We hire out handling cells to plants that cast aluminium car wheels, and each unit runs hard in many hands.
We need a six-axis robot arm on its own pedestal, with a gripper that carries two wheels at a time between conveyors.

1. Quantity: 200 a year.
2. Payload: 60 kg at the tool flange, gripper included. The flange follows ISO 9409-1-100-6-M8, as we change grippers.
3. Wheels: 350 mm across, 90 mm wide, 3.2 kg, with a rim flange 6 mm thick. They lie flat, 420 mm apart, below 60 °C. Only the rim may be touched, and it must not be marked.
4. Conveyors may stand anywhere round the robot. The middle of a pair lies 1.2 to 1.9 m from the robot's turning axis, with the wheels' undersides 500 to 1,000 mm above the floor.
5. Pace: half a turn with a pair at 1.9 m within 2 s, and a full cycle every 10 s, for two shifts.
6. Wheels return to a taught place within 0.5 mm.
7. The feet stand within 800 × 800 mm. The whole robot weighs at most 800 kg.
8. If air or power fails, no wheel drops and the arm stays where it is. After a crash, a fitter can release any single axis.
9. The control must know whether each place in the gripper holds a wheel.
10. Surroundings: 5 to 45 °C, aluminium dust and coolant splash, IP54.
11. Axis positions survive three months in store without power.
12. The lines to the gripper wear first. They must be changeable on site without disturbing the rest.
13. Our separate cabinet holds the servo drives and the safety circuit. It gives motor power from 400 V drives, and 24 V; the plant gives air at 6 bar.

The maker should be a machine builder with its own machining, welding, cutting and assembly, and with the usual foundries, moulders, heat treaters, gear, spring and electronics suppliers.

**Design reasoning**

**What the conveyors ask of the arm**

The gripper hangs level, so a wheel's underside lies 667 mm below the wrist centre. Conveyors at 500 to 1,000 mm put that centre 1,167 to 1,667 mm above the floor. A 610 mm pedestal lifts the shoulder to 1,105 mm. On the floor, the same arm would reach only 1.76 m at the upper height.

The lower arm is 900 mm long. From the elbow to the wrist centre is √(960² + 175²) = 976 mm. With the shoulder 300 mm ahead of the turning axis, the wrist reaches 2.09 m at the upper height. Without that offset it would reach 1.79 m. Longer links would also do, but 300 mm more costs the shoulder 60 × 9.81 × 0.3 = 177 N m for the payload alone. The offset costs it nothing, and leaves room behind the shoulder.

**Holding the arm level all day**

I estimate 97 kg for the lower arm, 71 kg for elbow and forearm, and 33 kg for the wrist. Stretched level, the shoulder then carries 9.81 × (60 × 1.88 + 33 × 1.8 + 71 × 1.05 + 97 × 0.4) = 2.8 kN m. The motor gives 26 N m × 162 × 0.85 = 3.58 kN m continuously. That holds, but leaves little for two shifts of lifting.

A counterweight 0.4 m behind the shoulder would need 224 kg to take off 880 N m, and would break the mass limit. A spring balancer does the same at about 35 kg. Its rod pulls a crank pin 132 mm from the axis and squeezes three nested springs of 26 N/mm together. With the arm level it pulls 6.8 kN at a lever of 129 mm.

The balancer hangs beside the frame on one trunnion. At 9.6 kN the root bush bears 9.6 × 241/73 = 32 kN, or 13 MPa on 60 × 40 mm. The barrel's place limits the backward lean to 65 degrees.

**Turning all the way round**

A harness outside the base would wind round it. I lead a 22 mm trunk through a 70 mm pipe in a hollow reducer, where it only twists. The motor stands beside it and drives through 26 and 110 teeth and 35:1, 148:1 in all.

With the arm stretched, the inertia of arm and payload is about 60 × 2.18² + 33 × 2.1² + 71 × 1.4² + 97 × 0.75² = 624 kg m². Half a turn in 2 s at 175 degrees/s leaves 0.97 s to speed up, which takes 2.0 kN m. The drive gives 4.9 at peak and 1.96 continuously. Two swings in 10 s average 2.0 × √0.39 = 1.2 kN m.

A fixed stop pin would meet the 44 mm dog 9 degrees early, at ±171. So the 30 mm pin slides 45 mm each way in a pocket, and the axis ends at about ±182.

**Keeping the wrist light**

Three wrist motors weigh 12 kg. At the wrist they would load the elbow with some 120 N m more than behind it. They sit behind it, and three concentric shafts run through the forearm.

The innermost is a 15 × 8 mm tube, 768 mm long. Alone it whirls at about 3,500 rpm, but it must run at 360 degrees/s × 77 = 4,620 rpm. A rubber-mounted bearing steadies it at mid-length.

| Axis | Needed, N m | Continuous / peak, N m |
|---|---|---|
| Elbow | 970, arm level | 1,600 / 4,000 |
| Roll, bend | 206, load centre 0.35 m to the side | 260 / 670 |
| Bend, at full swing | 60 × 17.7 × 0.35 = 372 | 670 peak |
| Flange, at 20 rad/s² | 5.6 kg m² × 20 = 112 | 122 / 244 |

The load centre and the gripper's inertia are estimates. Each reducer carries its link on its own main bearings; a ball bearing supports the far side of the tilting body.

The reducers of axes 5 and 6 come last in their trains, so they divide the gears' play. For the flange, 0.2 mm in each of three meshes at 15, 34 and 15 mm radius makes 33 mrad. Divided by 77, that is 0.09 mm at a wheel 210 mm off.

**Holding a wheel by its rim**

Friction alone would drop a wheel with the air. Instead, four rollers per wheel reach 7.5 mm under the rim flange with a lip, so the wheel hangs on them. They are acetal, which is softer than the rim and stands 60 °C.

Each jaw has a 25 mm cylinder, which pushes with 295 N at 6 bar. At full swing a 3.2 kg wheel pulls outward with about 63 N. Two free cylinders would let the wheel settle off centre, so a rocker and two links tie the jaws together. Opening by 48 mm leaves 31 mm between lip and rim.

Pilot check valves keep the cylinders shut. Light barriers see the wheels, and a position sensor reads each pair of jaws.

**Castings, plate and gears for 200 a year**

Base, frame and lower arm are hollow, with machined seats on several sides. Welding them would need jigs and stress relief, and 200 a year don't fill a permanent mould. They are sand castings with about 1.5 degrees of draft and mostly 4 mm of stock on machined faces.

They are ductile iron. The lower arm's waist is a box of about 190 × 113 mm with 7 mm walls; even the full 8.5 kN m of peak torque would stress it to only about 40 MPa. Elbow housing, forearm and wrist tube are A356, as their mass loads two axes. The wrist housing and tilting body return to iron, which expands with the bearings in their bores.

The pedestal is sawn S235 box section, welded, with its top plate milled afterwards. The gripper's frame is laser-cut 6061 plate on 30 mm square tubes, and its jaws are laser-cut steel. A sleeve at each bolt carries the clamp force past the hollow.

Apart from the centre gear bought with reducer 1, the gears are 16MnCr5, case-hardened. The six bevel gears have straight teeth, milled in strokes along the cone. They run louder than spiral ones.

**Bought parts, cables and boards**

Motors with resolvers and brakes, reducers, bearings, seals, guides, cylinders and valves are bought. The shoulder's brake must hold about 1,920/162 = 12 N m.

One harness runs up the pipe and loops past axes 2 and 3, with split glands that let its plugs through. The gripper's line starts at a plug pair on the elbow and runs outside the forearm in clips and guides.

A measurement board behind the connector plate reads the resolvers and keeps turn counts on a 7.2 Ah battery, changed from outside. A second board has six brake buttons, sunk in a guard.

**Putting it together and getting back in**

1. Join frame, reducer 1 and base, then bolt them to the pedestal.
2. Fit the shoulder drive and lower arm.
3. Build the balancer under a press. Two screws jack its rod out until the eye meets the crank pin, and do so again when it comes off.
4. Add elbow, gear pack, forearm, wrist motors and shafts.
5. Shim the wrist on a bench, push it onto the splines, and screw it on from the front.
6. Lay the harness, slide in the connector plate with its tray, fill with oil and mount the gripper.

**Check against the brief**

- Volume: suits the processes; capacity not costed.
- Payload: met by the drives' ratings at 60 kg. By its drawn volumes the gripper weighs about 45 kg, and 45 + 2 × 3.2 = 51 kg with its wheels. The flange is as specified.
- Wheels: size and pitch met, with the rollers set on a 350 mm rim and the places 2 × 210 = 420 mm apart. Only the rollers touch the wheel, at its rim; marking to be tested.
- Reach: met, 2.09 m at the worst height against 1.9 m, all round; at 1.2 m the elbow stands at 43 of its 75 degrees.
- Pace: the 2 s swing is met by calculation; the 10 s cycle is to be tested.
- Placing within 0.5 mm: to be tested.
- Feet: met, 696 × 676 mm within 800 × 800 mm. Plugs and cables overhang on one side.
- Mass: not shown yet. The specification says 627 kg, but my sum of the pieces is nearer 720 kg of the 800 allowed. So the castings' masses must be worked out from the model, and the first robot must be weighed.
- Air or power loss: the wheels hang on lips behind check valves, and brakes close on every axis; to be tested. The hoses beyond the valves are unprotected, though the rocker lets one cylinder hold both jaws. This stays open: the check valves must move from the valve block to the cylinders' ports.
- Releasing an axis: met only while the cabinet is live, with one button for each brake. The buttons take their 24 V from the cabinet, which may be dead after a crash. So a portable 24 V battery of 2 Ah must come with each robot, with a plug for the power socket that feeds the buttons alone; neither is in the model yet. A brake draws at most 0.9 A, so the charge holds one open for 2/0.9 = 2.2 hours. The balancer carries a third of the load, so the arm must be propped first.
- Wheel presence: met, as a held wheel breaks the light beam of its own place, 2 mm under the rim flange.
- IP54 and temperature: to be tested.
- Three months in store: allows 7.2 Ah/2,160 h = 3.3 mA; to be tested.
- Gripper line: missed. From the elbow to the gripper it changes on its own, but the hose and cable that feed it through the arm are part of the main harness. Before release, these two must become a line of their own beside it, which the model doesn't have. Its clamps, its way through the pipe's boot and the two glands, and its slack at axes 1 to 3 have to be worked out.
- Cabinet and air: met, through sockets on the base. The motor poles are rated 690 V, for 400 V. Those of axes 1 to 3 take 40 A, for at most 22 A at standstill, and those of axes 4 to 6 take 10 A, for 2.7 A. The 24 V lines have poles of their own, and the 6 bar air has its own union.

Two weak spots remain. The springs reach an estimated 700 to 770 MPa at the far end of travel, so their fatigue life must be worked out from the wire's data before release, and then tested. The gripper line's 1,040 mm loop round the flange has little room to grow before it catches on a beam, and must be proved over the full ±400 degrees.

design.py (build123d, millimetres) builds the pieces and their assembly, and ends with product, the parts list, where each made piece names the folder of its shop programs. Its other words: bodies: what moves as one, the first standing still; joins: how the copies of a body hold; joints: a tree, each at 0 in the pose drawn; stops: copies that meet at the end of a range; loops: pins that close a linkage; couples: gears, screws, belts and cables; followers: pushed along until they touch; springs: their two ends; order: each copy with the way it comes from, and how far; show: about six seconds of the product at work; stands: false if it is held, hung or bolted down; mounted: what a wall, door or bench holds; pushed: stays until it is moved on; yearly: how many are made in a year; spec: the ratings, loads, sizes and flows of such a product; drives: what moves each axis; tools: tool points with their payload; harnesses: wires and cables with their ends, holds and runs, cut to length. Part 1 of 5:

FILE: design.py
"""Six-axis wheel-handling robot on its pedestal, with a gripper for two wheels."""

import math
from collections import namedtuple
from functools import cache

from build123d import *


Ring = namedtuple("Ring", "pcd count m")  # a circle of screws
Gear = namedtuple("Gear", "module teeth width")
Reducer = namedtuple("Reducer", "od body out length lip flange seat case_ring out_ring input_d ratio")  # lengths count from the output face
Motor = namedtuple("Motor", "frame length cap plate pilot ring shaft shoulder tip key end_m socket")
Race = namedtuple("Race", "bore od width")  # a bearing or a seal
Bush = namedtuple("Bush", "bore od length flange thickness")
Spring = namedtuple("Spring", "wire od coils free step")  # step: the height of its seats
Key = namedtuple("Key", "width length sunk")  # DIN 6885

# Axes. In each link x points forward, y to the lower arm's side and z up.
FOOT = 610
SHOULDER_OUT, SHOULDER_UP = 300, 495
LOWER_ARM = 900
ELBOW_UP = 175
FOREARM = 960
WRIST_LENGTH = 135
POSE = {"turn": 136, "shoulder": 4, "elbow": -4, "roll": 0, "bend": 90, "flange": 50}
TRAVEL = {"turn": (-180, 180), "shoulder": (-65, 150), "elbow": (-180, 75),
          "roll": (-400, 400), "bend": (-125, 120), "flange": (-400, 400)}

# Workshop standards
DRAFT = 1.5
STOCK = 4  # on cast faces that are machined
LEAD_IN = 0.5
EDGE_BREAK = 0.3  # on cut edges that a hand meets
RING_LEAD = 2  # depth of the 30 degree cone that leads an O-ring into its bore
LIP_RAMP = 20  # degrees, where a shaft enters a lip seal, DIN 3760
SLIP = 0.03  # off a spigot that slides in
DOWEL_FLOAT = 1  # each way along the slot of a joint's second locator
PRESS, PIPE_PRESS, GEAR_PRESS = 0.05, 0.09, 0.02  # interference of the bushes, the cable pipe and the transfer gears
RUBBER_PRESS, CAP_PRESS = 0.1, 0.35  # on the radius of a rubber-cased seal, and of a rubber cap
SEAT, SMALL_SEAT = 0.012, 0.01  # on the shaft under a bearing, m5
RING_PLAY, GLUE_GAP = 0.01, 0.03  # round its outer ring: sliding in H7, or set in retaining compound
GASKET, GASKET_GAP = 2, 1.6  # flat rubber, free and squeezed
MARK_D, MARK_DEPTH = 3, 2  # zero marks, a pair across each of axes 2 to 6
PITCH = {3: 0.5, 4: 0.7, 5: 0.8, 6: 1, 8: 1.25, 10: 1.5, 12: 1.75, 16: 2, 20: 2.5, 24: 3}
CLEAR = {3: 3.4, 4: 4.5, 5: 5.5, 6: 6.6, 8: 9, 10: 11, 12: 13.5, 16: 17.5}
HEAD = {3: 5.5, 4: 7, 5: 8.5, 6: 10, 8: 13, 10: 16, 12: 18, 16: 24}  # ISO 4762
HEX_KEY = {3: 2.5, 4: 3, 5: 4, 6: 5, 8: 6, 10: 8, 12: 10, 16: 14}
PLUG_M, PLUG_PITCH, PLUG_LENGTH, PLUG_SEAT = 12, 1.5, 10.5, 22  # DIN 908 oil plugs, measured below their sealing ring

# Bought drives: outer diameters, ratings and masses follow catalogue sizes; lengths and hole circles are estimates
# Their spigots are h7, and are drawn at the size of their H7 seats
TURN_REDUCER = Reducer(368, 300, 260, 110, 12, 50, 78, Ring(340, 16, 12), Ring(200, 12, 12), 122, 35)  # the catalogue's ratio is 34.86
SHOULDER_REDUCER = Reducer(295, 255, 220, 125, 14, 40, 70, Ring(276, 24, 10), Ring(140, 12, 16), 44, 162)
ELBOW_REDUCER = Reducer(238, 202, 179, 104, 10, 30, 50, Ring(220, 16, 8), Ring(126, 12, 10), 44, 156)
ROLL_REDUCER = Reducer(166, 138, 130, 66, 5, 18, 34, Ring(152, 12, 6), Ring(116, 12, 6), 56, 57)
BEND_REDUCER = Reducer(144, 112, 100, 52, 5, 18, 32, Ring(128, 12, 6), Ring(80, 12, 6), 26, 57)
FLANGE_REDUCER = Reducer(114, 90, 84, 34, 4, 10, 22, Ring(103, 8, 5), Ring(74, 12, 5), 20, 77)
UNIT_GAP, CRANK_COLLAR = 0.3, 2
MAIN_MOTOR = Motor(150, 205, 45, 16, 130, Ring(165, 4, 10), 28, 8, 70, Key(8, 45, 5), 8, 28)
ELBOW_MOTOR = MAIN_MOTOR._replace(length=180)
WRIST_MOTOR = Motor(80, 150, 32, 10, 70, Ring(90, 4, 5), 19, 15, 52, Key(6, 28, 3.5), 6, 21)
MOTOR_SPIGOT, FACE_RING = 3, 155

# Gears, bearings, seals and keys
TURN_PINION, CENTRE_GEAR = Gear(2.5, 26, 26), Gear(2.5, 110, 22)
WRIST_PINION, WRIST_WHEEL = Gear(2, 32, 18), Gear(2, 64, 16)
TRANSFER_GEAR = Gear(1.5, 45, 9.8)
BEND_BEVEL, MITRE = Gear(2, 24, 7), Gear(2, 15, 6)
BEND_BEVEL_BACK, MITRE_BACK = 28, 18  # mounting distances from the apex
SHIM, SHIMS = 0.5, {"Mitre": (10, 13), "Pinion": (30, 34), "Bevel": (17, 24)}  # one behind each bevel gear, picked from 0.2 to 0.8 thick to set its mesh
# Where a circlip closes the stack, a second shim under it is picked last, and takes up the end float that the first one leaves
# The bevel and transfer gears are lapped together in pairs after hardening, and stay paired; their routes leave that step out
BEND_SPLINE, FLANGE_SPLINE = Gear(1, 27, 22), Gear(0.5, 17, 15)  # involute, centred on their flanks, fitted with assembly paste
SPLINE_PLAY, SPLINE_POINT = 0.02, 1.5  # across a tooth; length of the point over its height
BACKLASH = 0.1
ROLL_BEARING, BEND_BEARING, MITRE_BEARING, TILT_BEARING = Race(50, 65, 7), Race(30, 42, 7), Race(10, 19, 5), Race(40, 52, 7)
PIPE_SEAL, ROLL_SEAL, TILT_SEAL = Race(80, 100, 10), Race(60, 80, 8), Race(45, 52, 4)
HUB_SEAL, CENTRE_SEAL, STEM_SEAL = Race(30, 40, 7), Race(15, 24, 7), Race(10, 19, 7)  # between the concentric shafts
CORD, SQUEEZED, GROOVE_WIDTH = 2.5, 0.8, 1.3  # O-rings; the groove's depth and width count in cords
SHAFT_KEY, MITRE_KEY = Key(5, 16, 3), Key(3, 8, 1.8)
CIRCLIPS = {10: (9.6, 1, 13.2), 25: (23.9, 1.2, 30), 30: (28.6, 1.5, 35.4), 50: (47, 2, 56)}  # DIN 471, by shaft: groove, thickness, outside

# Pedestal
PEDESTAL_X, PEDESTAL_Y = 680, 560
LEG, LEG_WALL, RAIL, RAIL_WALL, BOX_CORNER = 140, 5, 120, 4, 8
TOP_PLATE, TOP_PLATE_STOCK, TOP_PLATE_LIP = 18, 20, 8  # milled flat after welding
HATCH, HATCH_OPENING = (380, 270, 3), (340, 230)  # shuts the base from below
HATCH_SCREWS = [(u, v) for u in (-180, -60, 60, 180) for v in (-125, 125)] + [(-180, 0), (180, 0)]
PAD, PAD_SIDE, PAD_TOE, ANCHOR_HOLE = 15, 156, 50, 18

# Base; its connectors face +x
BASE_FOOT = [(-338, -256, 90), (338, -256, 30), (338, 256, 30), (-338, 256, 90)]
BASE_DRUM = [(-288, -245, 244), (170, -245, 250), (340, -176, 14), (340, 176, 14), (170, 245, 250), (-288, 245, 244)]
BASE_FOOT_HEIGHT, BASE_HEIGHT, BASE_WALL, BASE_REAR = 22, 158, 8, 334
FOOT_BOLTS = [(x, side * y) for x, y in ((-302, 150), (-232, 222), (304, 230)) for side in (1, -1)]
FOOT_BOLT_SEAT = 20
FOOT_DOWELS, FOOT_DOWEL = [(-170, 236), (264, 236)], 12
TURN_SEAT, TURN_SEAT_UNDER = 130, 112
BASE_DISH = [(0, 142), (158, 142, 5), (164, 170), (0, 170)]
BASE_BOSS = [(0, 108), (126, 108, 20), (182, 128, 40), (286, 151), (286, 160), (0, 160)]  # the roof thickens toward the reducer, for 14 kN m in an emergency stop
WINDOW_WIDTH, WINDOW_HEIGHT, WINDOW_Z = 296, 96, 76
CONNECTOR_PLATE = (330, 128, 5)
PLATE_SCREWS = [(u, v) for u in (-150, -50, 50, 150) for v in (-56, 56)]
PIPE_BORE, PIPE_COLLAR, PIPE_TOP, PIPE_BOOT = 70, 85, 331, (84, 7, 339.5)  # the boot's diameter, height and top
SUMP_D, SUMP_DEPTH, SUMP_HOLE = 144, 3, (0, 66)  # under the turn reducer; a gallery leads from it to the drain plug
DRAIN_AT, DRAIN_M = (0, 247, 114), 16
DRAIN_RIB, DRAIN_PAD = (26, 200, 10, 0, 152), (44, 22, 6, 0, 242)  # width, length, corner, middle
GAUGE_HOLE, GAUGE_Y = 8, 220  # a pin drops through the brim into the base when axis 1 is at zero

# Stop of axis 1: a dog under the brim drags a pin along its pocket, so that the axis ends 2 degrees past 180 either way
STOP_RADIUS, STOP_SLIDE = 232, 45
STOP_PIN, STOP_FOOT, STOP_DOG = (30, 68), (56, 10), (44, 30)  # diameter, height
DOG_SEAT, DOG_GRIP = 222, 13
KEEPER, KEEPER_SEAT, KEEPER_SCREWS = (92, 176, 10), 156, [(u, v) for u in (-37, 37) for v in (-60, 0, 60)]

# Turning frame
TABLE_SEAT = TURN_SEAT + TURN_REDUCER.seat
TURNTABLE = [(189, 202, 241, 3), (275, 219, 238, 3), (156, 215, 298, 14)]  # radius, from, to, edge: flange, brim and gear case
TURN_MOTOR_Y = -TURN_PINION.module * (TURN_PINION.teeth + CENTRE_GEAR.teeth) / 2
TURN_MOTOR_SEAT = 330
PLINTH, PLINTH_Y = [(-92, 190, 16), (92, 190, 16), (92, 340, 20), (-92, 340, 20)], (-254, 72)
PLINTH_ROOM, PLINTH_ROOM_Y = [(-82, 242, 18), (82, 242, 18), (82, 316, 18), (-82, 316, 18)], (-244, 62)
GEAR_ROOM = [(0, 150), (146, 154), (146, 285, 10), (0, 290)]
COLUMN, COLUMN_Y = [(104, 180, 22), (244, 180, 22), (320, 440, 22), (170, 520, 22), (104, 420, 80)], (-52, 70)
BEAM = [(230, 588, 20), (-392, 588, 64), (-392, 470, 70), (-252, 344, 90), (-238, 180, 20), (-128, 180, 20), (-128, 492, 70), (230, 492, 20)]
BEAM_HALF, FRAME_WALL = 40, 7
FRAME_CORE_HOLES = [(-215, 450, 80), (-40, 540, 48), (180, 310, 56)]  # x, z, diameter
SHOULDER_HUB = [(0, -48), (142, -48, 4), (146, -62, 3), (169, -62, 8), (177, 0), (174, 82), (0, 82)]
SHOULDER_ROOM = [(0, -130), (58, -130), (60, -58, 4), (78, -57, 8), (79, -36, 6), (164, -36, 8), (166, -5, 6), (123, -3), (123, 26), (165, 26, 4), (162, 130), (0, 130)]  # it hollows the motor boss from behind
SHOULDER_RIM, SHOULDER_OUTPUT, SHOULDER_MOTOR_SEAT, SHOULDER_BOSS = 78, 92, -85, 178
SHOULDER_PLUGS, SHOULDER_PLUG_SEAT = [(0, 118), (0, -118)], -47
TRUNNION_X, TRUNNION_Z = -325, 500
TRUNNION_BOSS, TRUNNION_BOSS_Y, TRUNNION_ROOM = 92, (-42, 66), [(0, -80), (19, -80), (21, 0), (18.5, 104), (0, 104)]
TRUNNION_BUSH, ROOT_BUSH = Bush(45, 50, 30, 58, 2), Bush(60, 65, 40, 75, 2)  # the second, beside the balancer, bears three times its force: 13 MPa
FRONT_STOP, FRONT_STOP_Y = [(176, 222, 6), (254, 222, 6), (254, 294, 6), (228, 294, 6)], (-20, 140)  # the front damper lands on it

# Lower arm; rows are height, rear, front, inner face, outer face, corner radius
ARM_ROWS = [(20, -140, 140, 88, 180, 22), (140, -126, 128, 88, 197, 20), (260, -108, 108, 90, 210, 18), (380, -96, 100, 93, 212, 18),
            (500, -92, 98, 99, 212, 18), (620, -100, 102, 106, 212, 18), (740, -110, 108, 109, 208, 18), (860, -112, 110, 110, 198, 18)]
ARM_PARTING, ARM_WALL, GATE_FLAT = 150, 7, -173.5
ARM_LEAN, ARM_REAR_LEAN = 2, 14  # of the flanks from the parting; the outer rear one makes room for the balancer
TYPE_PLATE, TYPE_PLATE_AT, TYPE_PLATE_SCREWS = (92, 44, 1), (-4, 89, 340), [(-40, 0), (40, 0)]
ARM_FOOT = [(0, 78), (170, 78), (175, ARM_PARTING), (173, 187, 18), (156, 188), (152, 194), (0, 194)]
ARM_HEAD = [(0, 102), (120, 102), (124, ARM_PARTING), (122, 203, 16), (104, 204), (102, 212), (0, 212)]
ARM_FOOT_ROOM = [(0, 116), (100, 116), (128, 100), (163, 96, 8), (165, 179, 14), (80, 179), (78, 240), (0, 240)]
ARM_HEAD_ROOM = [(0, 130), (90, 130), (100, 118), (114, 118, 6), (114, 195, 10), (80, 195), (78, 256), (0, 256)]
ARM_FOOT_Y = (82, 112, 190)  # joint face, screw seat, cap seat
ARM_HEAD_Y = (106, 126, 208)
HUB_OPENING, HUB_CAP, HUB_CAP_SHEET, HUB_CAP_RING = 168, 198, 3, Ring(184, 6, 5)
FRONT_LUG, FRONT_LUG_Y = [(70, 130, 8), (126, 150, 8), (158, 206, 8), (112, 232, 8), (70, 232, 8)], (84, 156)
FRONT_DAMPER = (139, 120, 180, 30)  # x, y, z of its seat, and its slope downward
REAR_LUG, REAR_LUG_Y = [(-62, 200, 9), (44, 200, 9), (44, 238, 9), (-62, 238, 9)], (48, 156)
REAR_DAMPER = (-57, 65, 219)
ELBOW_LUG, ELBOW_LUG_Y = [(40, 688, 9), (98, 688, 9), (98, 712, 9), (40, 712, 9)], (88, 156)
DAMPER_D, DAMPER_HEIGHT, DAMPER_M = 30, 15, 8  # each touches about a degree past the end of its axis's range
BACK_STOP, BACK_STOP_D = (62, 499), 44  # on the frame
CRANK, CRANK_BOSS, CRANK_PIN_D, CRANK_M = 132, 52, 25, 24

# Balancer; lengths count along its axis from the trunnion
BALANCER_Y = 214
BARREL = [(0, -314), (108, -308, 50), (108, 140, 10), (114, 150, 4), (114, 185), (0, 185)]
BARREL_ROOM = [(0, -362), (26, -361), (26, -286), (101, -286, 28), (101, -130), (97, -100), (97, 138), (94, 150), (94, 240), (0, 243)]
BARREL_MOUTH, BARREL_BORE, BARREL_PAD, BARREL_END, BARREL_PLUG = 175, 194, 120, -310, 58
# Off the robot the piston rests on the barrel's end, 6 mm short; two screws jack it out until the eye meets the crank pin
JACKS, JACK_M, JACK_LENGTH = [(-48, 0), (48, 0)], 12, 25
LID_RING, LID_THICKNESS, TRUNNION_RING = Ring(211, 8, 8), 16, Ring(100, 8, 10)  # the lid goes on and comes off under a press
TRUNNION_FLANGE = (122, 12)
ROD_LENGTH, ROD_M, ROD_BUSH = 773, 24, Race(30, 34, 25)
LID_HUB = (56, 140, 210)  # diameter, from, to
PISTON_D, PISTON_BACK, PISTON_THICKNESS, LID_SPIGOT = 186, 142, 18, 5
# Three nested, shot-peened springs, the middle one left-handed. Together 26 N/mm: 3.1 kN with the arm upright, 9.6 kN at 150 degrees; 290 N m at 32 degrees and 880 N m with the arm level
OUTER_SPRING, MIDDLE_SPRING, INNER_SPRING = Spring(14, 186, 7.5, 570, 0), Spring(12, 152, 8.5, 528, 4), Spring(10, 122, 10.5, 516, 8)
SPRING_GUIDE = 12
ROD_END_REACH, ROD_END_WIDTH, ROD_END_THREAD = 94, 31, 36

# Elbow housing
ELBOW_HALF, ELBOW_WALL = 98, 9
ELBOW_DRUM_AT = (6, -17)
ELBOW_DRUM = [(0, -102), (112, -102), (116, -96), (144, -95, 24), (148, 0), (145, 102, 6), (0, 102)]
ELBOW_DRUM_ROOM = [(0, -76), (134, -76, 16), (137, 36, 12), (0, 36)]
ELBOW_ROOM = [(0, -140), (58, -140), (60, 0), (95, 4), (97, 66), (115, 66), (113, 140), (0, 140)]
GEARBOX_REAR, GEARBOX_FRONT, GEARBOX_TOP = 40, 150, 310
GEARBOX_ROOM, GEARBOX_FLOOR = (54, 122), 104
ELBOW_OUTPUT = 112
ELBOW_CHIN, ELBOW_CHIN_Y = [(0, -140, 14), (22, -205, 14), (92, -190, 14), (112, -100, 14)], (-30, 60)
ELBOW_PAD, ELBOW_PAD_HALF = [(100, -102, 5), (144, -98, 5), (149, -56, 5), (100, -56, 5)], 52
# A bar on the lower arm's side of the housing carries the two dampers of axis 3, which land on the arm's flanks
STOP_BAR, STOP_BAR_AT, STOP_BAR_MITRE = (30, 60, 136), (142, 128, 92), 14
STOP_BAR_SCREWS, STOP_BAR_DAMPER = [(-4, 28), (-4, 46), (-4, 122)], (14, 83)  # x, z; y, z
MOTOR_BOSS, MOTOR_BOSS_HALF = [(-7, 100, 6), (60, 100, 6), (60, 218, 6), (-7, 218, 6)], 44
FLANGE_MOTOR_SEAT = -2
WRIST_CENTRES = WRIST_PINION.module * (WRIST_PINION.teeth + WRIST_WHEEL.teeth) / 2
WRIST_MOTOR_ANGLE = 5 * 360 / WRIST_WHEEL.teeth  # to each side of upright
WRIST_MOTOR_Y, WRIST_MOTOR_Z = (WRIST_CENTRES * f(math.radians(WRIST_MOTOR_ANGLE)) for f in (math.sin, math.cos))
ELBOW_PLUGS, GEARBOX_PLUGS = [(96, -20), (8, -104)], [(90, 130), (90, 235)]

# Forearm; lengths count along axis 4 from axis 3
ROLL_OUTPUT, WRIST_JOINT = 612, 796
ROLL_SEAT = ROLL_OUTPUT - ROLL_REDUCER.seat
FOREARM_SKIN = [(0, 140), (99, 140), (99, 168, 3), (82, 171, 3), (80, 186, 40), (60, 246, 120), (52, 478, 40), (82, 522, 20), (83, 590), (0, 590)]
FOREARM_ROOM = [(0, 88), (68, 90), (68, 180, 30), (51, 246, 100), (44, 482, 40), (72, 528, 10), (72, 548), (65, 556), (65, 640), (0, 642)]
FOREARM_RING, FOREARM_RIM, FOREARM_SCREW_SEAT = Ring(180, 12, 8), 194, 166
WRIST_TUBE_SKIN = [(0, 600), (74, 600), (74, 637, 4), (49, 640.5, 3), (47, 775.5, 3), (72, 779, 4), (72, 805), (0, 805)]
WRIST_TUBE_ROOM = [(0, 559), (30, 560), (30, 626), (41, 636, 6), (40, 772, 6), (15, 782), (15, 845), (0, 846)]
WRIST_TUBE_SEAT, WRIST_TUBE_NECK, SHAFT_GUIDE = 635, 101, 36.5  # the guide holds the bend shaft's end until the wrist comes on
# The wrist's screws go in from the front, above and below its head, where a straight driver passes with the flange pointing ahead.
# They lie on the circle of the roll output screws, each of which has a hole in line with it for its driver
WRIST_SCREW_ANGLES, DRIVER_ANGLES, DRIVER_HOLE, WRIST_SCREW_SEAT, WRIST_DOWEL = (75, 90, 105, 120), (15, 45, 135, 165), 7, -150, 6

# Wrist drive behind the forearm
BEND_WHEEL_AT, ROLL_WHEEL_AT = 56, 75
GEAR_COVER_D, GEAR_COVER_X, GEAR_COVER_HUB, GEAR_OPENING = 150, (96, 141, 156), 94, 138
ROLL_BEARINGS, GEAR_COVER_RING = (106, 133), 145
ROLL_SHAFT = (55, 47, 48, 150, 540)  # outside, bore, sockets, from, to
BEND_SHAFT = (35, 27, 113, 885)  # outside, bore, from, to
FLANGE_SHAFT = (15, 8, 83, 852)
BEND_JOURNAL_END, COUPLING_TRACK_END = 98, 66
END_FLOAT = 0.5  # at each end of these three tubes
STEADY_BEARING, STEADY_AT = Race(15, 24, 5), 470  # lifts the flange shaft's whirling speed from 3,500 to over 7,000 rpm; it runs at 4,620
STEADY_RING = 27.6  # rubber, squeezed between that bearing and the bend shaft
SOCKET = 22
ROLL_BORE, COUPLING_D, SET_SCREW_M = 38, 30, 5

# Wrist: its gears and the reducers of axes 5 and 6 share one oil bath, through open bearings. Lengths count from its centre, with the flange pointing down
NECK_ROWS = [(-152, 46, 46), (-130, 44, 43), (-108, 42, 34), (-86, 42, 31.5), (-64, 42, 32), (-42, 42, 32), (-20, 41, 32)]  # x, half width, half height
WRIST_COLLAR = [(0, -172), (72, -172), (72, -148, 8), (47, -144, 6), (42, -128), (0, -128)]
NECK_RELIEF = (-43, 0, 30)  # keeps the tilt body 3.5 mm off at the end of the bend
WRIST_HEAD = [(0, -70), (25.5, -70), (25.5, -48), (40.5, -46), (40.5, 24.5, 3), (72, 28, 10), (72, 62), (0, 62)]  # 4 mm from the tilt body, as both stay as cast
BEVEL_ROOM, BEVEL_FLOOR, HEAD_SIDE, TILT_JOURNAL_END, BEND_OUTPUT = 68, -27, -43, -61, 84
CARTRIDGE_D, CARTRIDGE_COLLAR, CARTRIDGE_LIP = 52, 64, 5
BEND_BEARINGS, MITRE_BEARINGS = (32, 49), (27, 56)  # from the apex
MITRE_CLIPS, MITRE_END = (61.5, 72.5), 75
CARTRIDGE_SEAL_AT, CARTRIDGE_RING, PINION_JOURNAL_END = 41.5, 45, 60
STEM_BEARING, STEM_TRACK_END = 80, 98  # the long mitre pinion's second bearing lies near the bend pinion's end, where pliers reach its circlip
WRIST_PLUG_M, WRIST_PLUG_PITCH, COVER_PLUGS, HEAD_PLUG_AT = 8, 1, [(0, 24), (0, -92)], (0, -14, 40.5)  # DIN 906
TRANSFER_DROP = TRANSFER_GEAR.module * TRANSFER_GEAR.teeth
SHIELD = [(-62, -114, 12), (62, -114, 12), (82, 80, 73), (-82, 80, 73)]
SHIELD_Y, WRIST_COVER, TILT_SEAL_SEAT = (-77, -46), 6, -49
TILT_BLOCK = [(-62, -107, 6), (62, -107, 6), (62, -88, 6), (46, -77, 6), (22, -77, 3), (22, -44.5, 21), (-22, -44.5, 21), (-22, -77, 3), (-46, -77, 6), (-62, -88, 6)]
TRANSFER_POCKET, MITRE_ROOM, MITRE_ROOM_END = 76, 34, 20
COVER_SCREWS = [(side * x, z) for x, z in ((30, 58), (62, 4), (56, -52), (48, -100)) for side in (1, -1)]
CHEEK, CHEEK_Y = [(-57, -100, 8), (57, -100, 8), (57, 57, 56), (-57, 57, 56)], (81, 97)
CHEEK_SCREWS, CHEEK_DOWELS, CHEEK_DOWEL = [(13 * k - 32.5, -91) for k in range(6)], [(-46, -91), (46, -91)], 8  # the dowels carry the bend torque
FLANGE_OUTPUT = 122
FLANGE_D, FLANGE_PILOT, FLANGE_RING, FLANGE_DOWEL = 125, 63, Ring(100, 6, 8), 8  # ISO 9409-1-100-6-M8
PIPE_SEAL_AT = 318
TURN_PLUGS, TURN_PLUG_SEAT = [(-45, 266), (45, 294)], -253

# Electrics in the base, and harness fittings; places on the connector plate count from its middle
BOARD, BOARD_SPACER, BOARD_HEIGHT, BOARD_MARGIN = 1.6, 15, 76, 5
MEASURE_BOARD, BRAKE_BOARD = (-90, 110), (103, 84)  # middle, width
BUTTONS, BUTTON_D = [(u, v) for v in (14, -14) for u in (-22, 0, 22)], 12
GUARD, GUARD_HOLE, GUARD_SCREWS = (72, 56, 10), 19, [(-11, 0), (11, 0)]
POWER_SOCKET, POWER_HOUSING, POWER_CUTOUT, POWER_SCREWS = (-8, 0), (43, 93), (35, 86), [(u, v) for u in (-16, 16) for v in (-51.5, 51.5)]
SIGNAL_SOCKET, TOOL_SOCKET, AIR_INLET = (38, 30, 20), (38, -2, 16), (38, -31, 14)  # u, v, hole
# The base bracket is screwed to the plate and draws out with it, with the trunk's clamp and the earth bar; places on it count from the plate
BASE_BRACKET, BASE_BRACKET_AT, BASE_BRACKET_SCREWS = {"width": 76, "reach": 232, "tab": 34, "sheet": 5}, (-90, -40), [(u, 22) for u in (-26, 0, 26)]
BASE_CLAMP_AT, BASE_CLAMP_TURN = (0, -200), 30
EARTH_BAR, EARTH_BAR_AT, EARTH_BAR_SCREWS, EARTH_WAYS, EARTH_PITCH = (9, 100, 10), (28, -115), [(0, -45), (0, 45)], 10, 7.5
BATTERY_AT, BATTERY_SIZE, BATTERY_SCREWS, BATTERY_HOLE = (-90, 29), (64, 42, 24), [(-37, 0), (37, 0)], (-110, 42, 10)  # outside the plate
BATTERY_GROMMET = Bush(7, 10.4, 5, 12, 1)
BASE_EARTH_AT, PLATE_EARTH_AT, ARM_EARTH_AT = (104, 0, TURN_SEAT_UNDER), (18, 14), (36, ARM_FOOT_Y[1], -20)
FRAME_BRACKET = {"seat": 69, "from": 314, "step": 346, "to": 392, "half": 72}
FRAME_BRACKET_SCREWS, AXIS_CLAMP_Z, BRACKET_SHEET = [(-60, 326), (60, 326)], 374, 3
CLAMP, CLAMP_SCREWS, CLAMP_PAD = (58, 28, 36), [(-22, 0), (22, 0)], 68
CLAMP_RIB, CLAMP_RIB_Y = [(78, 190, 12), (154, 190, 12), (154, 257, 12), (78, 257, 12)], (-20, 220)
TABLE_CLAMP = (116, 196, 247)
ELBOW_CLAMP, ELBOW_CLAMP_TURN = (110, 24, 306), -35
LINE_D, LINE_EYE, CUFF_CLIP, CHEEK_CLIP, DECK_CLIP, TIE_SLOT = 10, (0, 13, 8), (-158, -7.5, 70), (13, 62), (-91, -60), (96, -60)
GUIDE_D, GUIDE_EYE, LINE_GUIDES = 16, (0, 16, 11), [(330, 56), (555, 81)]  # the tool line slides through them; along the forearm, and above its axis
TRUNK_D, ARM_BUNDLE_D, GLAND_HOLE = 22, 18, 50  # the hole passes a motor plug beside the bundle

# Gripper; lengths count from the flange face
ADAPTER_HEIGHT, ADAPTER_TOP, ADAPTER_FOOT, ADAPTER_ROOM, ADAPTER_ROOF, ADAPTER_RING = 105, 134, 180, 118, 14, Ring(156, 6, 8)
ADAPTER_DOWELS = [(side * ADAPTER_RING.pcd / 2, 0) for side in (1, -1)]
CROSS_PLATE, STATION_PLATE, STATION_Y = (230, 610, 15), (870, 190, 10), 210
BEAM_SIDE, BEAM_WALL, BEAM_Y, CROSS_BOLT_X, END_BOLT_X = 30, 3, 80, 70, 340  # the cross bolts' tips come out beside the jaw switch
BEAM_SLEEVE = 15  # carries each bolt's clamp force past the hollow
BEAM_TOP = -ADAPTER_HEIGHT - CROSS_PLATE[2]
STATION_UNDER = BEAM_TOP - BEAM_SIDE - STATION_PLATE[2]
JUNCTION_BOX, JUNCTION_BOX_AT, JUNCTION_SCREWS = (160, 90, 62), (-25, -205), [(-50, -52), (50, 52)]
VALVE_BLOCK, VALVE_AT, VALVE_SCREWS = (90, 76, 34), (112, -190), [(-30, -32), (-10, 32)]
# Under a station plate; x counts from the wheel's axis, z from the plate's underside
RAIL_SIZE, RAIL_AT, RAIL_SCREWS = (150, 20, 17.5), 140, [(u, 0) for u in (-60, 0, 60)]
CARRIAGE, CARRIAGE_AT, CARRIAGE_SCREWS = (77, 44, 30), 112, [(u, v) for u in (-18, 18) for v in (-16, 16)]
RAIL_SINK, CARRIAGE_THREAD = 8.5, 6.5
JAW_PLATE, SHOE, LUG, LUG_THICKNESS = 8, (78, 236, 50), (44, 30), 10
LUG_HOLE, NUT_NOTCH = 12, (14, 22)  # the rod finds its own place in the lug before its two nuts are tightened
# A rocker and two links keep a station's jaws at the same distance from the wheel's axis
ROCKER_ARM, ROCKER_WIDTH, ROCKER_TURN, ROCKER_POST_D, ROCKER_BUSH = 40, 22, 125, 24, Race(10, 12, 8)
SHOE_EAR, LINK_EYE, LINK_WIDTH = (106, 48), (92, 36), 18
LINK_STOCK, LINK_THICKNESS = 10, 9.5  # faced, so that the sheet's scatter leaves its end play alone
LINK_PIN, LINK_PIN_M = (8, 10.2), 6  # ISO 7379: the shoulder's diameter and length
JAW_SWITCH, JAW_SWITCH_AT, JAW_SWITCH_SCREWS = (70, 42, 38), (115, 71), [(-25, -8), (25, -8)]  # it reads where the shoe's ear stands
POST, POST_THICKNESS = [(84, -38), (84, -46), (155, -118, 10), (155, -167), (195, -167), (195, -38)], 15
JAW_BAR = [(150, 96, 10), (124, 108, 8), (124, 136, 8), (162, 196, 6), (180, 196, 6), (200, 60, 30)]
JAW_BAR_TOP = -167
FINGER_Y, FINGER_D, FINGER_LENGTH = 122, 14, 98
ROLLER_D, ROLLER_LIP, ROLLER_HEIGHT, ROLLER_LEDGE = 21, 36, 20, 15
JAW_STROKE, CYLINDER_Z, CYLINDER_AT, CYLINDER_PORTS, ROD_TIP = 50, -23, 328, (9, 109), -98
ANGLE, ANGLE_WALL, ANGLE_LENGTH, ANGLE_SCREWS = 45, 5, 70, [(28, -25), (28, 25)]
STALK_X, STALK_FROM, STALK_DROP, STALK_WIDTH, STALK_SHEET, STALK_SCREWS = 482, 383, 308, 30, 8, (395, 420)
SENSOR, SENSOR_Z, SENSOR_SCREWS = (20, 32, 22), -290, [(0, -11), (0, 11)]  # a held wheel breaks the beam
WHEEL_D, WHEEL_WIDTH, WHEEL_FLANGE = 350, 90, 6
FINGER_X = math.sqrt(((WHEEL_D + ROLLER_D) / 2) ** 2 - FINGER_Y ** 2)
JAW_RESERVE = 2  # stroke left when the rollers meet the rim, so that the air presses them on it
JAW_OPEN = JAW_STROKE - JAW_RESERVE


# ---------------------------------------------------------------- Sketches and plain bodies

WAYS = {"+X": (1, 0, 0), "-X": (-1, 0, 0), "+Y": (0, 1, 0), "-Y": (0, -1, 0), "+Z": (0, 0, 1), "-Z": (0, 0, -1)}
UP = (Align.CENTER, Align.CENTER, Align.MIN)
DOWN = (Align.CENTER, Align.CENTER, Align.MAX)
CENTRE = [(0, 0)]


def facing(way, x=0, y=0, z=0):
    """The plane through a point that looks that way."""
    return Plane((x, y, z), x_dir=(0, 1, 0) if way[1] == "X" else (1, 0, 0), z_dir=WAYS[way])


def polar(radius, angle):
    return radius * math.cos(math.radians(angle)), radius * math.sin(math.radians(angle))


def circle_of(ring):
    return [polar(ring.pcd / 2, (k + 0.5) * 360 / ring.count) for k in range(ring.count)]


def flipped(spots):
    """The same spots, as seen from the other side."""
    return [(u, -v, *rest) for u, v, *rest in spots]


def oblong(width, height, radius, u=0, v=0):
    return [(u + a * width / 2, v + b * height / 2, radius) for a, b in ((-1, -1), (1, -1), (1, 1), (-1, 1))]


def outline(corners):
    """A face through corners (u, v), or (u, v, radius) where one is rounded."""
    points, turns = [Vector(c[0], c[1]) for c in corners], []
    for k, (corner, here) in enumerate(zip(corners, points)):
        if len(corner) < 3 or not corner[2]:
            turns.append([here])
            continue
        back, on = (points[k - 1] - here).normalized(), (points[(k + 1) % len(points)] - here).normalized()
        half = math.radians(back.get_angle(on)) / 2
        leg, bulge = corner[2] / math.tan(half), corner[2] / math.sin(half) - corner[2]
        turns.append([here + back * leg, here + (back + on).normalized() * bulge, here + on * leg])
    edges = []
    for turn, following in zip(turns, turns[1:] + turns[:1]):
        if len(turn) == 3:
            edges.append(Edge.make_three_point_arc(*turn))
        if (following[0] - turn[-1]).length > 1e-6:
            edges.append(Edge.make_line(turn[-1], following[0]))
    face = Face(Wire(edges))
    return face if face.normal_at().Z > 0 else -face


def inset(corners, wall):
    """The corners of an anticlockwise outline, one wall further in."""
    points, inner = [Vector(c[0], c[1]) for c in corners], []
    for k, here in enumerate(points):
        a, b = (here - points[k - 1]).normalized(), (points[(k + 1) % len(points)] - here).normalized()
        moved = here + Vector(-a.Y - b.Y, a.X + b.X) * (wall / (1 + a.dot(b)))
        inner.append((moved.X, moved.Y, corners[k][2] - math.copysign(1, a.cross(b).Z) * wall))
    return inner


def spun(profile, plane=Plane.XY):
    """A profile of (radius, height) corners, revolved about the plane's normal."""
    return plane.location * Solid.revolve(Plane.XZ * outline(profile), 360, Axis.Z)


def mound(corners, height, edge):
    """An outline raised with draft, its top edge rounded."""
    with BuildPart() as body:
        extrude(outline(corners), height)
        draft([f for f in body.faces() if abs(f.normal_at().Z) < 0.5], Plane.XY, DRAFT)
        if edge:
            fillet(body.faces().sort_by(Axis.Z)[-1].edges(), edge)
    return body.part.solid()


def slab(corners, span, edge, parting=0):
    """An (x, z) outline, drawn with draft to both sides of a parting across y."""
    near = facing("-Y", y=parting).location * mound(corners, parting - span[0], edge)
    far = facing("+Y", y=parting).location * mound(flipped(corners), span[1] - parting, edge)
    return near + far


def boss(plane, d, height, edge=0):
    """A round boss or core print with draft; d is its diameter at the top."""
    return spun([(0, 0), (d / 2 + height * math.tan(math.radians(DRAFT)), 0), (d / 2, height, edge), (0, height)], plane)


def drawn_ends(plane, start, end, radius):
    """Gives draft to both ends of a tube that lies in the parting; the plane's x is the pull, its y the tube's axis."""
    lean = radius / 50
    roof = outline([(-radius, start + lean), (0, start), (radius, start + lean), (radius, end - lean), (0, end), (-radius, end - lean)])
    extrude(plane * roof, radius, both=True, mode=Mode.INTERSECT)


# ---------------------------------------------------------------- Machined features
# Each works on the part being built, and enters itself in FEATURES, which the programs are written from.

FEATURES = []


def note(kind, **sizes):
    FEATURES.append({"kind": kind, **sizes})


def cut_round(plane, spots, profile):
    tool = spun(profile)
    add([plane.location * Pos(u, v) * tool for u, v in spots], mode=Mode.SUBTRACT)


def faced(plane, size, hole=0, above=10):
    """An open face, round (a diameter) or oblong (width, height)."""
    note("face", plane=plane, size=size, hole=hole, above=above)
    if isinstance(size, tuple):
        extrude(plane * outline(oblong(*size, 0)), above, mode=Mode.SUBTRACT)
    else:
        cut_round(plane, CENTRE, [(0, 0), (size / 2, 0), (size / 2, above), (0, above)])


def mouth_of(sealed):
    """Depth and width of a bore's lead-in."""
    return (RING_LEAD, RING_LEAD * math.tan(math.radians(30))) if sealed else (LEAD_IN, LEAD_IN)


def bored(plane, d, depth, spots=CENTRE, rough=0, fit=False, reamed=False, sealed=False):
    """A flat-bottomed bore, opened from a rough hole. A fit is H7 and has a lead-in, a long one where an O-ring seals it; one too deep to bore is reamed."""
    note("bore", plane=plane, d=d, depth=depth, spots=spots, rough=rough, fit=fit, reamed=reamed, sealed=sealed)
    deep, wide = mouth_of(sealed)
    mouth = [(d / 2, -deep), (d / 2 + wide, 0)] if fit else [(d / 2, 0)]
    cut_round(plane, spots, [(0, -depth), (d / 2, -depth), *mouth, (0, 0)])


def spot_faced(plane, d, above, spots=CENTRE, rough=0):
    """A flat seat in a cast face."""
    bored(plane.offset(above), d, above, spots, rough)


def journal(plane, d, depth, around):
    """A round stub with a lead-in, cleared out to the diameter around."""
    note("journal", plane=plane, d=d, depth=depth, around=around)
    cut_round(plane, CENTRE, [(d / 2 - LEAD_IN, 0), (d / 2, -LEAD_IN), (d / 2, -depth), (around / 2, -depth), (around / 2, 0)])


def pocketed(plane, corners, depth):
    note("pocket", plane=plane, corners=corners, depth=depth)
    extrude(plane * outline(corners), -depth, mode=Mode.SUBTRACT)


def dowel_slot(plane, d, depth, spot):
    """A slot along x: its flanks clock the piece on a dowel, and its length takes up the scatter in the dowel's distance."""
    corners = oblong(d + 2 * DOWEL_FLOAT, d + SLIP, (d + SLIP) / 2, *spot)
    note("slot", plane=plane, corners=corners, depth=depth)
    extrude(plane * outline(corners), -depth, mode=Mode.SUBTRACT)


def edges_broken(plane, thickness=0):
    """The square edges in that plane get the edge break, which isn't drawn; with a thickness, those of the plate's underside too."""
    note("edges", plane=plane, thickness=thickness)


def grooved(plane, corners, width, depth):
    """A closed groove, one cutter wide."""
    note("groove", plane=plane, corners=corners, width=width, depth=depth)
    outer, inner = (outline(inset(corners, side * width / 2)).outer_wire() for side in (-1, 1))
    extrude(plane * Face(outer, [inner]), depth, dir=-plane.z_dir, mode=Mode.SUBTRACT)


def side_milled(plane, length, depth):
    """An upright flat along the plane's y axis, cut from its +x side with the flank of the cutter."""
    note("side", plane=plane, length=length, depth=depth)
    extrude(plane * outline(oblong(20, length + 20, 10, 10)), -depth, mode=Mode.SUBTRACT)


def drill_point(d, angle=140):
    return d / 2 / math.tan(math.radians(angle / 2))


def gallery(plane, d, depth):
    """A long oil way, which ends in the point of a twist drill."""
    note("gallery", plane=plane, d=d, depth=depth, spots=CENTRE, reamed=False)
    cut_round(plane, CENTRE, [(0, -depth - drill_point(d, 118)), (d / 2, -depth), (d / 2, 0), (0, 0)])


def drilled(plane, d, depth, spots=CENTRE, reamed=False):
    note("drill", plane=plane, d=d, depth=depth, spots=spots, reamed=reamed)
    cut_round(plane, spots, [(0, -depth - drill_point(d)), (d / 2, -depth), (d / 2, 0), (0, 0)])


def tapped(plane, m, depth, spots=CENTRE, pitch=None, through=False):
    """A thread, drilled three pitches deeper."""
    pitch = pitch or PITCH[m]
    core, deep = round(m - pitch + 0.01, 1), depth + 3 * pitch
    note("tap", plane=plane, m=m, pitch=pitch, depth=depth, core=core, deep=deep, spots=spots, through=through)
    end = [(0, -depth)] if through else [(0, -deep - drill_point(core)), (core / 2, -deep), (core / 2, -depth)]
    cut_round(plane, spots, [*end, (m / 2, -depth), (m / 2, 0), (0, 0)])


def ring_tapped(plane, ring, depth, through=False):
    tapped(plane, ring.m, depth, circle_of(ring), through=through)


def ring_drilled(plane, ring, depth):
    drilled(plane, CLEAR[ring.m], depth, circle_of(ring))


def oil_ports(plane, spots, wall):
    spot_faced(plane, PLUG_SEAT, 6, spots)
    tapped(plane, PLUG_M, wall, spots, PLUG_PITCH, through=True)


def zero_mark(plane):
    """A dimple that stands opposite its twin on the next link when the axis is at zero."""
    drilled(plane, MARK_D, MARK_DEPTH)
    FEATURES[-1]["kind"] = "mark"


def motor_seat(plane, motor, depth, thread, rough=0):
    bored(plane, motor.pilot, depth, rough=rough, fit=True)
    ring_tapped(plane, motor.ring, thread)


def necked(d, z, width, outside, rim=0):
    """A groove turned into a cast outside; a turned rim below it gets the edge break."""
    note("neck", d=d, z=z, width=width, outside=outside, rim=rim)
    edge = [(rim / 2 - EDGE_BREAK, z), (outside / 2, z - EDGE_BREAK - (outside - rim) / 2)] if rim else [(outside / 2, z)]
    cut_round(Plane.XY, CENTRE, [(d / 2, z), *edge, (outside / 2, z + width), (d / 2, z + width)])


def keyseat(d, z, key):
    """The seat of a parallel key on the +x side of a shaft, centred at z."""
    pocketed(facing("+X", d / 2, 0, z), oblong(key.width, key.length, key.width / 2), key.sunk)


def keyway(d, key, z0, z1):
    """A keyway on the +x side of a bore."""
    reach = d / 2 + key.width - key.sunk + 0.3
    note("broach", section={"type": "keyway", "w": key.width, "to": reach}, z0=z0, z1=z1)
    extrude(Plane.XY.offset(z0) * outline(oblong(reach, key.width, 0, reach / 2)), z1 - z0, mode=Mode.SUBTRACT)


def stepped(start, steps, bore=False, edge=LEAD_IN):
    """The (radius, z) corners of a shaft or bore from steps (diameter, up to z), with a lead-in on each proud edge; (diameter, z, 0) is a square groove."""
    out, corners = -1 if bore else 1, []
    for k, (d, end, *groove) in enumerate(steps):
        for z, way, other in ((start, 1, k - 1), (end, -1, k + 1)):
            beside = steps[other] if 0 <= other < len(steps) else None
            proud = d and not groove and (beside is None or len(beside) == 2 and beside[0] and out * (d - beside[0]) > 2 * edge)
            corners += [(d / 2 - out * edge, z), (d / 2, z + way * edge)][::way] if proud else [(d / 2, z)]
        start = end
    return corners


def ramp_length(height):
    return height / math.tan(math.radians(LIP_RAMP))


def ramped(corners, d, height):
    """The same corners, with a cone for a lip seal in place of the lead-in at the upper end of diameter d."""
    k = max(k for k, (r, _) in enumerate(corners) if r == d / 2)
    end = corners[k + 1][1]
    return [*corners[:k], (d / 2, end - ramp_length(height)), (d / 2 - height, end), *corners[k + 2:]]


def clip_groove(d, z):
    """The steps of a shaft up to and through a circlip's groove at z."""
    groove, thickness, _ = CIRCLIPS[round(d)]
    return [(d, z), (groove, z + thickness + 0.1, 0)]


def turned(outside, inside=None):
    """A turned body about z, from the corners of its outside and its bore."""
    note("turn", outside=outside, inside=inside)
    back = inside[::-1] if inside else [(0, outside[-1][1]), (0, outside[0][1])]
    revolve(Plane.XZ * outline(outside + back), Axis.Z)


def plate(corners, thickness, holes=(), windows=()):
    """A laser-cut plate on z = 0; holes are (diameter, spots), windows are outlines."""
    note("plate", corners=corners, thickness=thickness, holes=holes, windows=windows)
    inner = [Pos(u, v) * Wire.make_circle(d / 2) for d, spots in holes for u, v in spots] + [outline(w).outer_wire() for w in windows]
    extrude(Face(outline(corners).outer_wire(), inner), thickness, dir=(0, 0, 1))


def profiled(corners, thickness, edge):
    """A plate on z = 0, milled to its outline, with a bevel round its top."""
    note("profile", corners=corners, thickness=thickness, edge=edge)
    body = extrude(outline(corners), thickness)
    chamfer(body.faces().sort_by(Axis.Z)[-1].edges(), edge)


def folded(path, thickness, width, radius):
    """A strip along x, folded square with that inside radius at each corner of a (y, z) path through its middle."""
    note("fold", path=path, thickness=thickness, radius=radius)
    points = [Vector(p) for p in path]
    ways = [(b - a).normalized() for a, b in zip(points, points[1:])]
    sides = []
    for side in (1, -1):
        for here, a, b in list(zip(points, ways[:1] + ways, ways + ways[-1:]))[::side]:
            moved, turn = here + Vector(-a.Y - b.Y, a.X + b.X) * (side * thickness / 2 / (1 + a.dot(b))), round(a.cross(b).Z)
            sides.append((moved.X, moved.Y, turn and radius + thickness * (1 - side * turn) / 2))
    extrude(facing("+X", -width / 2) * outline(sides), width)


def box_section(side, wall, corner, length):
    note("saw", side=side, wall=wall, corner=corner, length=length)
    room = outline(oblong(side - 2 * wall, side - 2 * wall, max(corner - wall, 0)))
    extrude(Face(outline(oblong(side, side, corner)).outer_wire(), [room.outer_wire()]), length / 2, dir=(0, 0, 1), both=True)


def half_tooth(module, teeth, radius):
    """Half the angle, in degrees, that a 20 degree involute tooth fills at that radius."""
    pitch_radius, pressure = module * teeth / 2, math.radians(20)
    roll = math.acos(min(1, pitch_radius * math.cos(pressure) / radius))
    return math.degrees((math.pi * module / 2 - BACKLASH) / (2 * pitch_radius) + math.tan(pressure) - pressure - math.tan(roll) + roll)


def tip_diameter(gear):
    return gear.module * (gear.teeth + 2)


def hobbed(gear, z):
    """Spur teeth from z upward; one points along +x."""
    note("hob", gear=gear, z=z)
    radii = [gear.module * (gear.teeth / 2 + h) for h in (-1.25, -0.1, 1.05)]
    flanks = [[polar(r, k * 360 / gear.teeth + side * half_tooth(gear.module, gear.teeth, r)) for r in radii[::-side]] for k in range(gear.teeth) for side in (-1, 1)]
    edges = [e for a, b in zip(flanks, flanks[1:] + flanks[:1]) for e in (Edge.make_three_point_arc(*a), Edge.make_line(a[-1], b[0]))]
    extrude(Pos(0, 0, z) * Face(Wire.make_circle(radii[-1] + 2), [Wire(edges)]), gear.width, dir=(0, 0, 1), mode=Mode.SUBTRACT)


def spline_neck(spline):
    return spline.module * (spline.teeth / 2 - 1.5)


def splined(outside, spline, start, inside=None):
    """A turned shaft that ends in a pointed spline. A cone down from its last journal lets the hob run out, and leads the lip seal on."""
    (r, _), (_, z) = outside[-2:]
    tip, neck, end = tip_diameter(spline) / 2, spline_neck(spline), start + spline.width
    foot = start - tip + neck
    turned([*outside[:-2], (r, z), (neck, z + ramp_length(r - neck)), (neck, foot), (tip, start), (tip, end - SPLINE_POINT * (tip - neck)), (neck, end)], inside)
    hobbed(spline._replace(width=end - foot), foot)


def spline_socket(spline, z0, z1):
    radii = [spline.module * (spline.teeth / 2 + h) for h in (-0.7, -0.1, 0.5, 1.15)]
    corners = [polar(r, k * 360 / spline.teeth + side * (half_tooth(spline.module, spline.teeth, r) + math.degrees(SPLINE_PLAY / 2 / r)))
               for k in range(spline.teeth) for side in (-1, 1) for r in radii[::-side]]
    note("broach", section={"type": "polygon", "outline": corners}, z0=z0, z1=z1)
    extrude(Plane.XY.offset(z0) * outline(corners), z1 - z0, mode=Mode.SUBTRACT)


def on_cone(gear, height, toe=False):
    """(radius, z) of a point that many modules above a mitre gear's pitch cone, at heel or toe; the apex is the origin."""
    r, lift = gear.module * gear.teeth / 2, height * gear.module / math.sqrt(2)
    shrink = 1 - gear.width / (r * math.sqrt(2)) if toe else 1
    return (r + lift) * shrink, (r - lift) * shrink


def bevel_head(gear, back):
    """The corners of a mitre gear's blank, from its front face to its back."""
    heel = on_cone(gear, 0.8)
    return [on_cone(gear, 0.8, toe=True), heel, (heel[0] + heel[1] - back, back)]


def bevel_teeth(gear):
    """Straight mitre teeth; a gap lies along +x."""
    r, teeth = gear.module * gear.teeth / 2, gear.teeth * math.sqrt(2)
    back_cone = Plane((0, 0, 2 * r), x_dir=(1, 0, -1), z_dir=(1, 0, 1))
    radii = [gear.module * (teeth / 2 + h) for h in (-1, -0.5, -0.05, 0.4, 0.95)]
    flank = [polar(q, 180 / teeth - half_tooth(gear.module, teeth, q)) for q in radii]
    heel = [back_cone.from_local_coords(p) for p in flank + flipped(flank)[::-1]]
    note("bevel", gear=gear, heel=heel)
    gap = Solid.make_loft([Wire.make_polygon([p * f for p in heel]) for f in (0.5, 1.1)], ruled=True)
    add([Rot(0, 0, k * 360 / gear.teeth) * gap for k in range(gear.teeth)], mode=Mode.SUBTRACT)


# ---------------------------------------------------------------- Castings: the skin as cast, its cores, then the machining


@cache
def base_skin():
    floor = Pos(0, 0, -STOCK)
    with BuildPart() as skin:
        add(floor * mound(BASE_FOOT, BASE_FOOT_HEIGHT + STOCK, 4))
        add(floor * mound(BASE_DRUM, BASE_HEIGHT + STOCK, 9))
        add(floor * mound(oblong(*DRAIN_PAD), DRAIN_AT[2] + 22, 4))
        add(spun(BASE_DISH), mode=Mode.SUBTRACT)
    return skin.part

@cache
def base_cores():
    room = [(min(x, BASE_REAR - 12), y, max(r, 10)) for x, y, r in inset(BASE_DRUM, BASE_WALL)]
    with BuildPart() as core:
        add(Pos(0, 0, -STOCK) * mound(room, BASE_HEIGHT + STOCK - BASE_WALL, 4))
        add(facing("-Z", z=-STOCK).location * mound(room, 40, 0))
        add(spun(BASE_BOSS), mode=Mode.SUBTRACT)
        for z, corners in ((DRAIN_AT[2] - DRAIN_RIB[0] / 2, oblong(*DRAIN_RIB)), (KEEPER_SEAT - 22, oblong(*KEEPER[:2], 12, STOP_RADIUS))):
            extrude(Plane.XY.offset(z) * outline(corners), BASE_HEIGHT - z, mode=Mode.SUBTRACT)
        add(boss(facing("+Z", z=100), PIPE_SEAL.bore - 12, 80))
        extrude(facing("+X", BASE_REAR - 30, 0, WINDOW_Z) * outline(oblong(WINDOW_WIDTH, WINDOW_HEIGHT, 10)), 60)
    return [core.part]


def make_base():
    seat, under, rear = facing("+Z", z=TURN_SEAT), facing("-Z", z=TURN_SEAT_UNDER), facing("+X", BASE_REAR, 0, WINDOW_Z)
    keeper, drain, foot = facing("+Z", STOP_RADIUS, 0, KEEPER_SEAT), facing("+Y", *DRAIN_AT), STOP_FOOT[0] + 0.5
    with BuildPart() as base:
        add(base_skin())
        add(base_cores(), mode=Mode.SUBTRACT)
        faced(facing("-Z"), (690, 520), above=STOCK)
        drilled(facing("-Z"), CLEAR[16], BASE_FOOT_HEIGHT + 1, FOOT_BOLTS)
        drilled(facing("-Z"), FOOT_DOWEL, BASE_FOOT_HEIGHT + 2, flipped(FOOT_DOWELS)[:1], reamed=True)
        pocketed(facing("-Z"), oblong(FOOT_DOWEL + 4, FOOT_DOWEL + 2 * SLIP, FOOT_DOWEL / 2, *flipped(FOOT_DOWELS)[1]), BASE_FOOT_HEIGHT + 2)  # a slot, as the pedestal shrinks in welding
        spot_faced(under, PIPE_COLLAR + 11, STOCK + 1, rough=66)
        spot_faced(under, 22, STOCK + 1, circle_of(TURN_REDUCER.out_ring))
        pocketed(under.offset(STOCK + 1), oblong(50, 16, 8, BASE_EARTH_AT[0] + 14), STOCK + 1)
        bored(under, PIPE_BORE + 4, 32, rough=66)
        bored(under, PIPE_SEAL.bore + 1, 1.5, rough=PIPE_BORE)  # leads the pipe in
        ring_drilled(under, TURN_REDUCER.out_ring, 20)
        tapped(facing("-Z", *BASE_EARTH_AT), 5, 10)
        spot_faced(seat.offset(9), TURN_REDUCER.body + 8, STOCK, rough=PIPE_BORE)
        bored(seat.offset(9), TURN_REDUCER.out, 9, rough=PIPE_BORE, fit=True)
        bored(seat, SUMP_D, SUMP_DEPTH, rough=PIPE_BORE)
        bored(seat.offset(-SUMP_DEPTH), PIPE_SEAL.bore, TURN_SEAT - SUMP_DEPTH - TURN_SEAT_UNDER, rough=PIPE_BORE, fit=True)
        drilled(seat, 10, TURN_SEAT - DRAIN_AT[2], [SUMP_HOLE])
        pocketed(keeper.offset(3), oblong(KEEPER[0] + 2, KEEPER[1] + 2, 11), 3)
        pocketed(keeper, oblong(foot, STOP_FOOT[0] + 2 * STOP_SLIDE, foot / 2), STOP_FOOT[1] + 0.3)
        tapped(keeper, 8, 13, KEEPER_SCREWS)
        drilled(facing("+Z", 0, -GAUGE_Y, BASE_HEIGHT), GAUGE_HOLE, 12, reamed=True)
        spot_faced(facing("+Z", z=FOOT_BOLT_SEAT), 34, STOCK, FOOT_BOLTS)
        for way, z in (("-Z", 0), ("+Z", BASE_HEIGHT)):
            side_milled(facing(way, BASE_REAR, 0, z), 520, BASE_HEIGHT / 2 + 1)
        side_milled(Plane((*DRAIN_AT[:2], DRAIN_AT[2] + 20), x_dir=WAYS["+Y"], z_dir=WAYS["+Z"]), 50, 36)
        gallery(drain, DRAIN_M - PLUG_PITCH, DRAIN_AT[1] - SUMP_HOLE[1] + 6)
        tapped(drain, DRAIN_M, 14, pitch=PLUG_PITCH)
        tapped(rear, 5, 17, PLATE_SCREWS, through=True)
    return base.part


SHOULDER_AXIS = facing("+Y", SHOULDER_OUT, 0, SHOULDER_UP)


def trunnion_boss():
    return [boss(facing(way, TRUNNION_X, 0, TRUNNION_Z), TRUNNION_BOSS, abs(y) + STOCK, 3) for way, y in zip(("-Y", "+Y"), TRUNNION_BOSS_Y)]


def drawn_disc(radius, start, end, edge):
    with BuildPart() as disc:
        Cylinder(radius, end + 1, align=UP, rotation=(0, 0, 90))
        drawn_ends(Plane.YZ, start, end, radius + 1)
        fillet(disc.edges().filter_by(GeomType.LINE, reverse=True), edge)
    return disc.part


@cache
def frame_skin():
    with BuildPart() as skin:
        add(slab(BEAM, (-BEAM_HALF, BEAM_HALF), 14))
        add(slab(COLUMN, COLUMN_Y, 16))
        add(slab(PLINTH, PLINTH_Y, 6))
        add(slab(CLAMP_RIB, CLAMP_RIB_Y, 3))
        split(bisect_by=Plane.XY.offset(228))
        add([drawn_disc(*disc) for disc in TURNTABLE])
        add(slab(FRONT_STOP, FRONT_STOP_Y, 3))
        add(spun(SHOULDER_HUB, SHOULDER_AXIS))
        add(facing("-Y", SHOULDER_OUT, 0, SHOULDER_UP).location * mound(oblong(SHOULDER_BOSS, SHOULDER_BOSS, 24), STOCK - SHOULDER_MOTOR_SEAT, 3))
        add(trunnion_boss())
        add(boss(facing("+Y", BACK_STOP[0], 0, BACK_STOP[1]), BACK_STOP_D, SHOULDER_RIM, 4))
    return skin.part


@cache
def frame_cores():
    half = BEAM_HALF - FRAME_WALL
    with BuildPart() as gears:
        add(spun(GEAR_ROOM))
        add(slab(PLINTH_ROOM, PLINTH_ROOM_Y, 6))
    with BuildPart() as hollow:
        add(slab(inset(BEAM, FRAME_WALL), (-half, half), 7))
        add(slab(inset(COLUMN, FRAME_WALL + 2), (COLUMN_Y[0] + FRAME_WALL + 2, COLUMN_Y[1] - FRAME_WALL - 2), 7))
        split(bisect_by=Plane.XY.offset(246))
        Cylinder(166, 303, align=UP, mode=Mode.SUBTRACT)
        add(spun([(0, -80), (178, -80), (178, 80), (0, 80)], SHOULDER_AXIS), mode=Mode.SUBTRACT)
        add(trunnion_boss(), mode=Mode.SUBTRACT)
        add([boss(facing("+Y", x, 10, z), d, 110) for x, z, d in FRAME_CORE_HOLES])
    return [gears.part, spun(SHOULDER_ROOM, SHOULDER_AXIS), spun(TRUNNION_ROOM, facing("+Y", TRUNNION_X, 0, TRUNNION_Z)), *hollow.solids()]


def make_frame():
    reducer = SHOULDER_REDUCER
    table, deck = facing("-Z", z=TABLE_SEAT), facing("+Z", 0, TURN_MOTOR_Y, TURN_MOTOR_SEAT)
    rim, seat = SHOULDER_AXIS.offset(SHOULDER_RIM), SHOULDER_AXIS.offset(SHOULDER_OUTPUT - reducer.seat)
    motor = facing("-Y", SHOULDER_OUT, SHOULDER_MOTOR_SEAT, SHOULDER_UP)
    near, far = (facing(way, TRUNNION_X, y, TRUNNION_Z) for way, y in zip(("-Y", "+Y"), TRUNNION_BOSS_Y))
    step = TRUNNION_BOSS_Y[1] - TRUNNION_BOSS_Y[0] - TRUNNION_BUSH.length - 1
    with BuildPart() as frame:
        add(frame_skin())
        add(frame_cores(), mode=Mode.SUBTRACT)
        faced(table, 384, hole=288, above=7)
        bored(table, TURN_REDUCER.body, TURN_REDUCER.length - TURN_REDUCER.seat + 1, rough=290, fit=True, sealed=True)
        ring_tapped(table, TURN_REDUCER.case_ring, 20)
        spot_faced(facing("-Z", z=PIPE_SEAL_AT), PIPE_SEAL.od + 10, STOCK)
        bored(facing("-Z", z=PIPE_SEAL_AT), PIPE_SEAL.od, PIPE_SEAL.width, fit=True)
        bored(facing("-Z", z=PIPE_SEAL_AT + PIPE_SEAL.width), PIPE_BOOT[0], 14)
        spot_faced(facing("-Z", STOP_RADIUS, 0, DOG_SEAT), STOP_DOG[0], STOCK)
        tapped(facing("-Z", STOP_RADIUS, 0, DOG_SEAT), 16, 25, through=True)
        drilled(facing("-Z", 0, GAUGE_Y, TURNTABLE[1][1]), GAUGE_HOLE, 21, reamed=True)
        faced(rim, 356, hole=320, above=STOCK + 1)
        spot_faced(seat, reducer.od + 5, 6, rough=244)
        bored(seat, reducer.body, 28, rough=244, fit=True, sealed=True)
        ring_tapped(seat, reducer.case_ring, 17.5)
        faced(far, TRUNNION_BOSS + 6, above=STOCK + 1)
        bored(far, ROOT_BUSH.od, step, rough=38, fit=True)
        bored(far.offset(-step), TRUNNION_BUSH.od, TRUNNION_BUSH.length + 2, fit=True)
        faced(motor, (SHOULDER_BOSS, SHOULDER_BOSS), above=STOCK + 1)
        motor_seat(motor, MAIN_MOTOR, 6, 17, rough=114)
        oil_ports(facing("-Y", SHOULDER_OUT, SHOULDER_PLUG_SEAT, SHOULDER_UP), SHOULDER_PLUGS, 12)
        faced(near, TRUNNION_BOSS + 6, above=STOCK + 1)
        oil_ports(facing("-Y", y=TURN_PLUG_SEAT), TURN_PLUGS, 11)
        pocketed(deck.offset(10), oblong(214, 176, 11, 0, -10), 10)
        motor_seat(deck, MAIN_MOTOR, 23, 25)
        spot_faced(facing("+Z", *TABLE_CLAMP), CLAMP_PAD, 9)
        tapped(facing("+Z", *TABLE_CLAMP), 6, 11, CLAMP_SCREWS)
        pocketed(facing("+Y", 0, PLINTH_Y[1], FRAME_BRACKET["from"] + 12), oblong(170, 32, 9), PLINTH_Y[1] - FRAME_BRACKET["seat"])
        tapped(facing("+Y", y=FRAME_BRACKET["seat"]), 6, 11, flipped(FRAME_BRACKET_SCREWS))
        zero_mark(facing("+X", SHOULDER_OUT + SHOULDER_HUB[-2][0] + 0.5, SHOULDER_RIM - 5, SHOULDER_UP))
        for face in (table, rim, far, motor, near):
            edges_broken(face)
    return frame.part
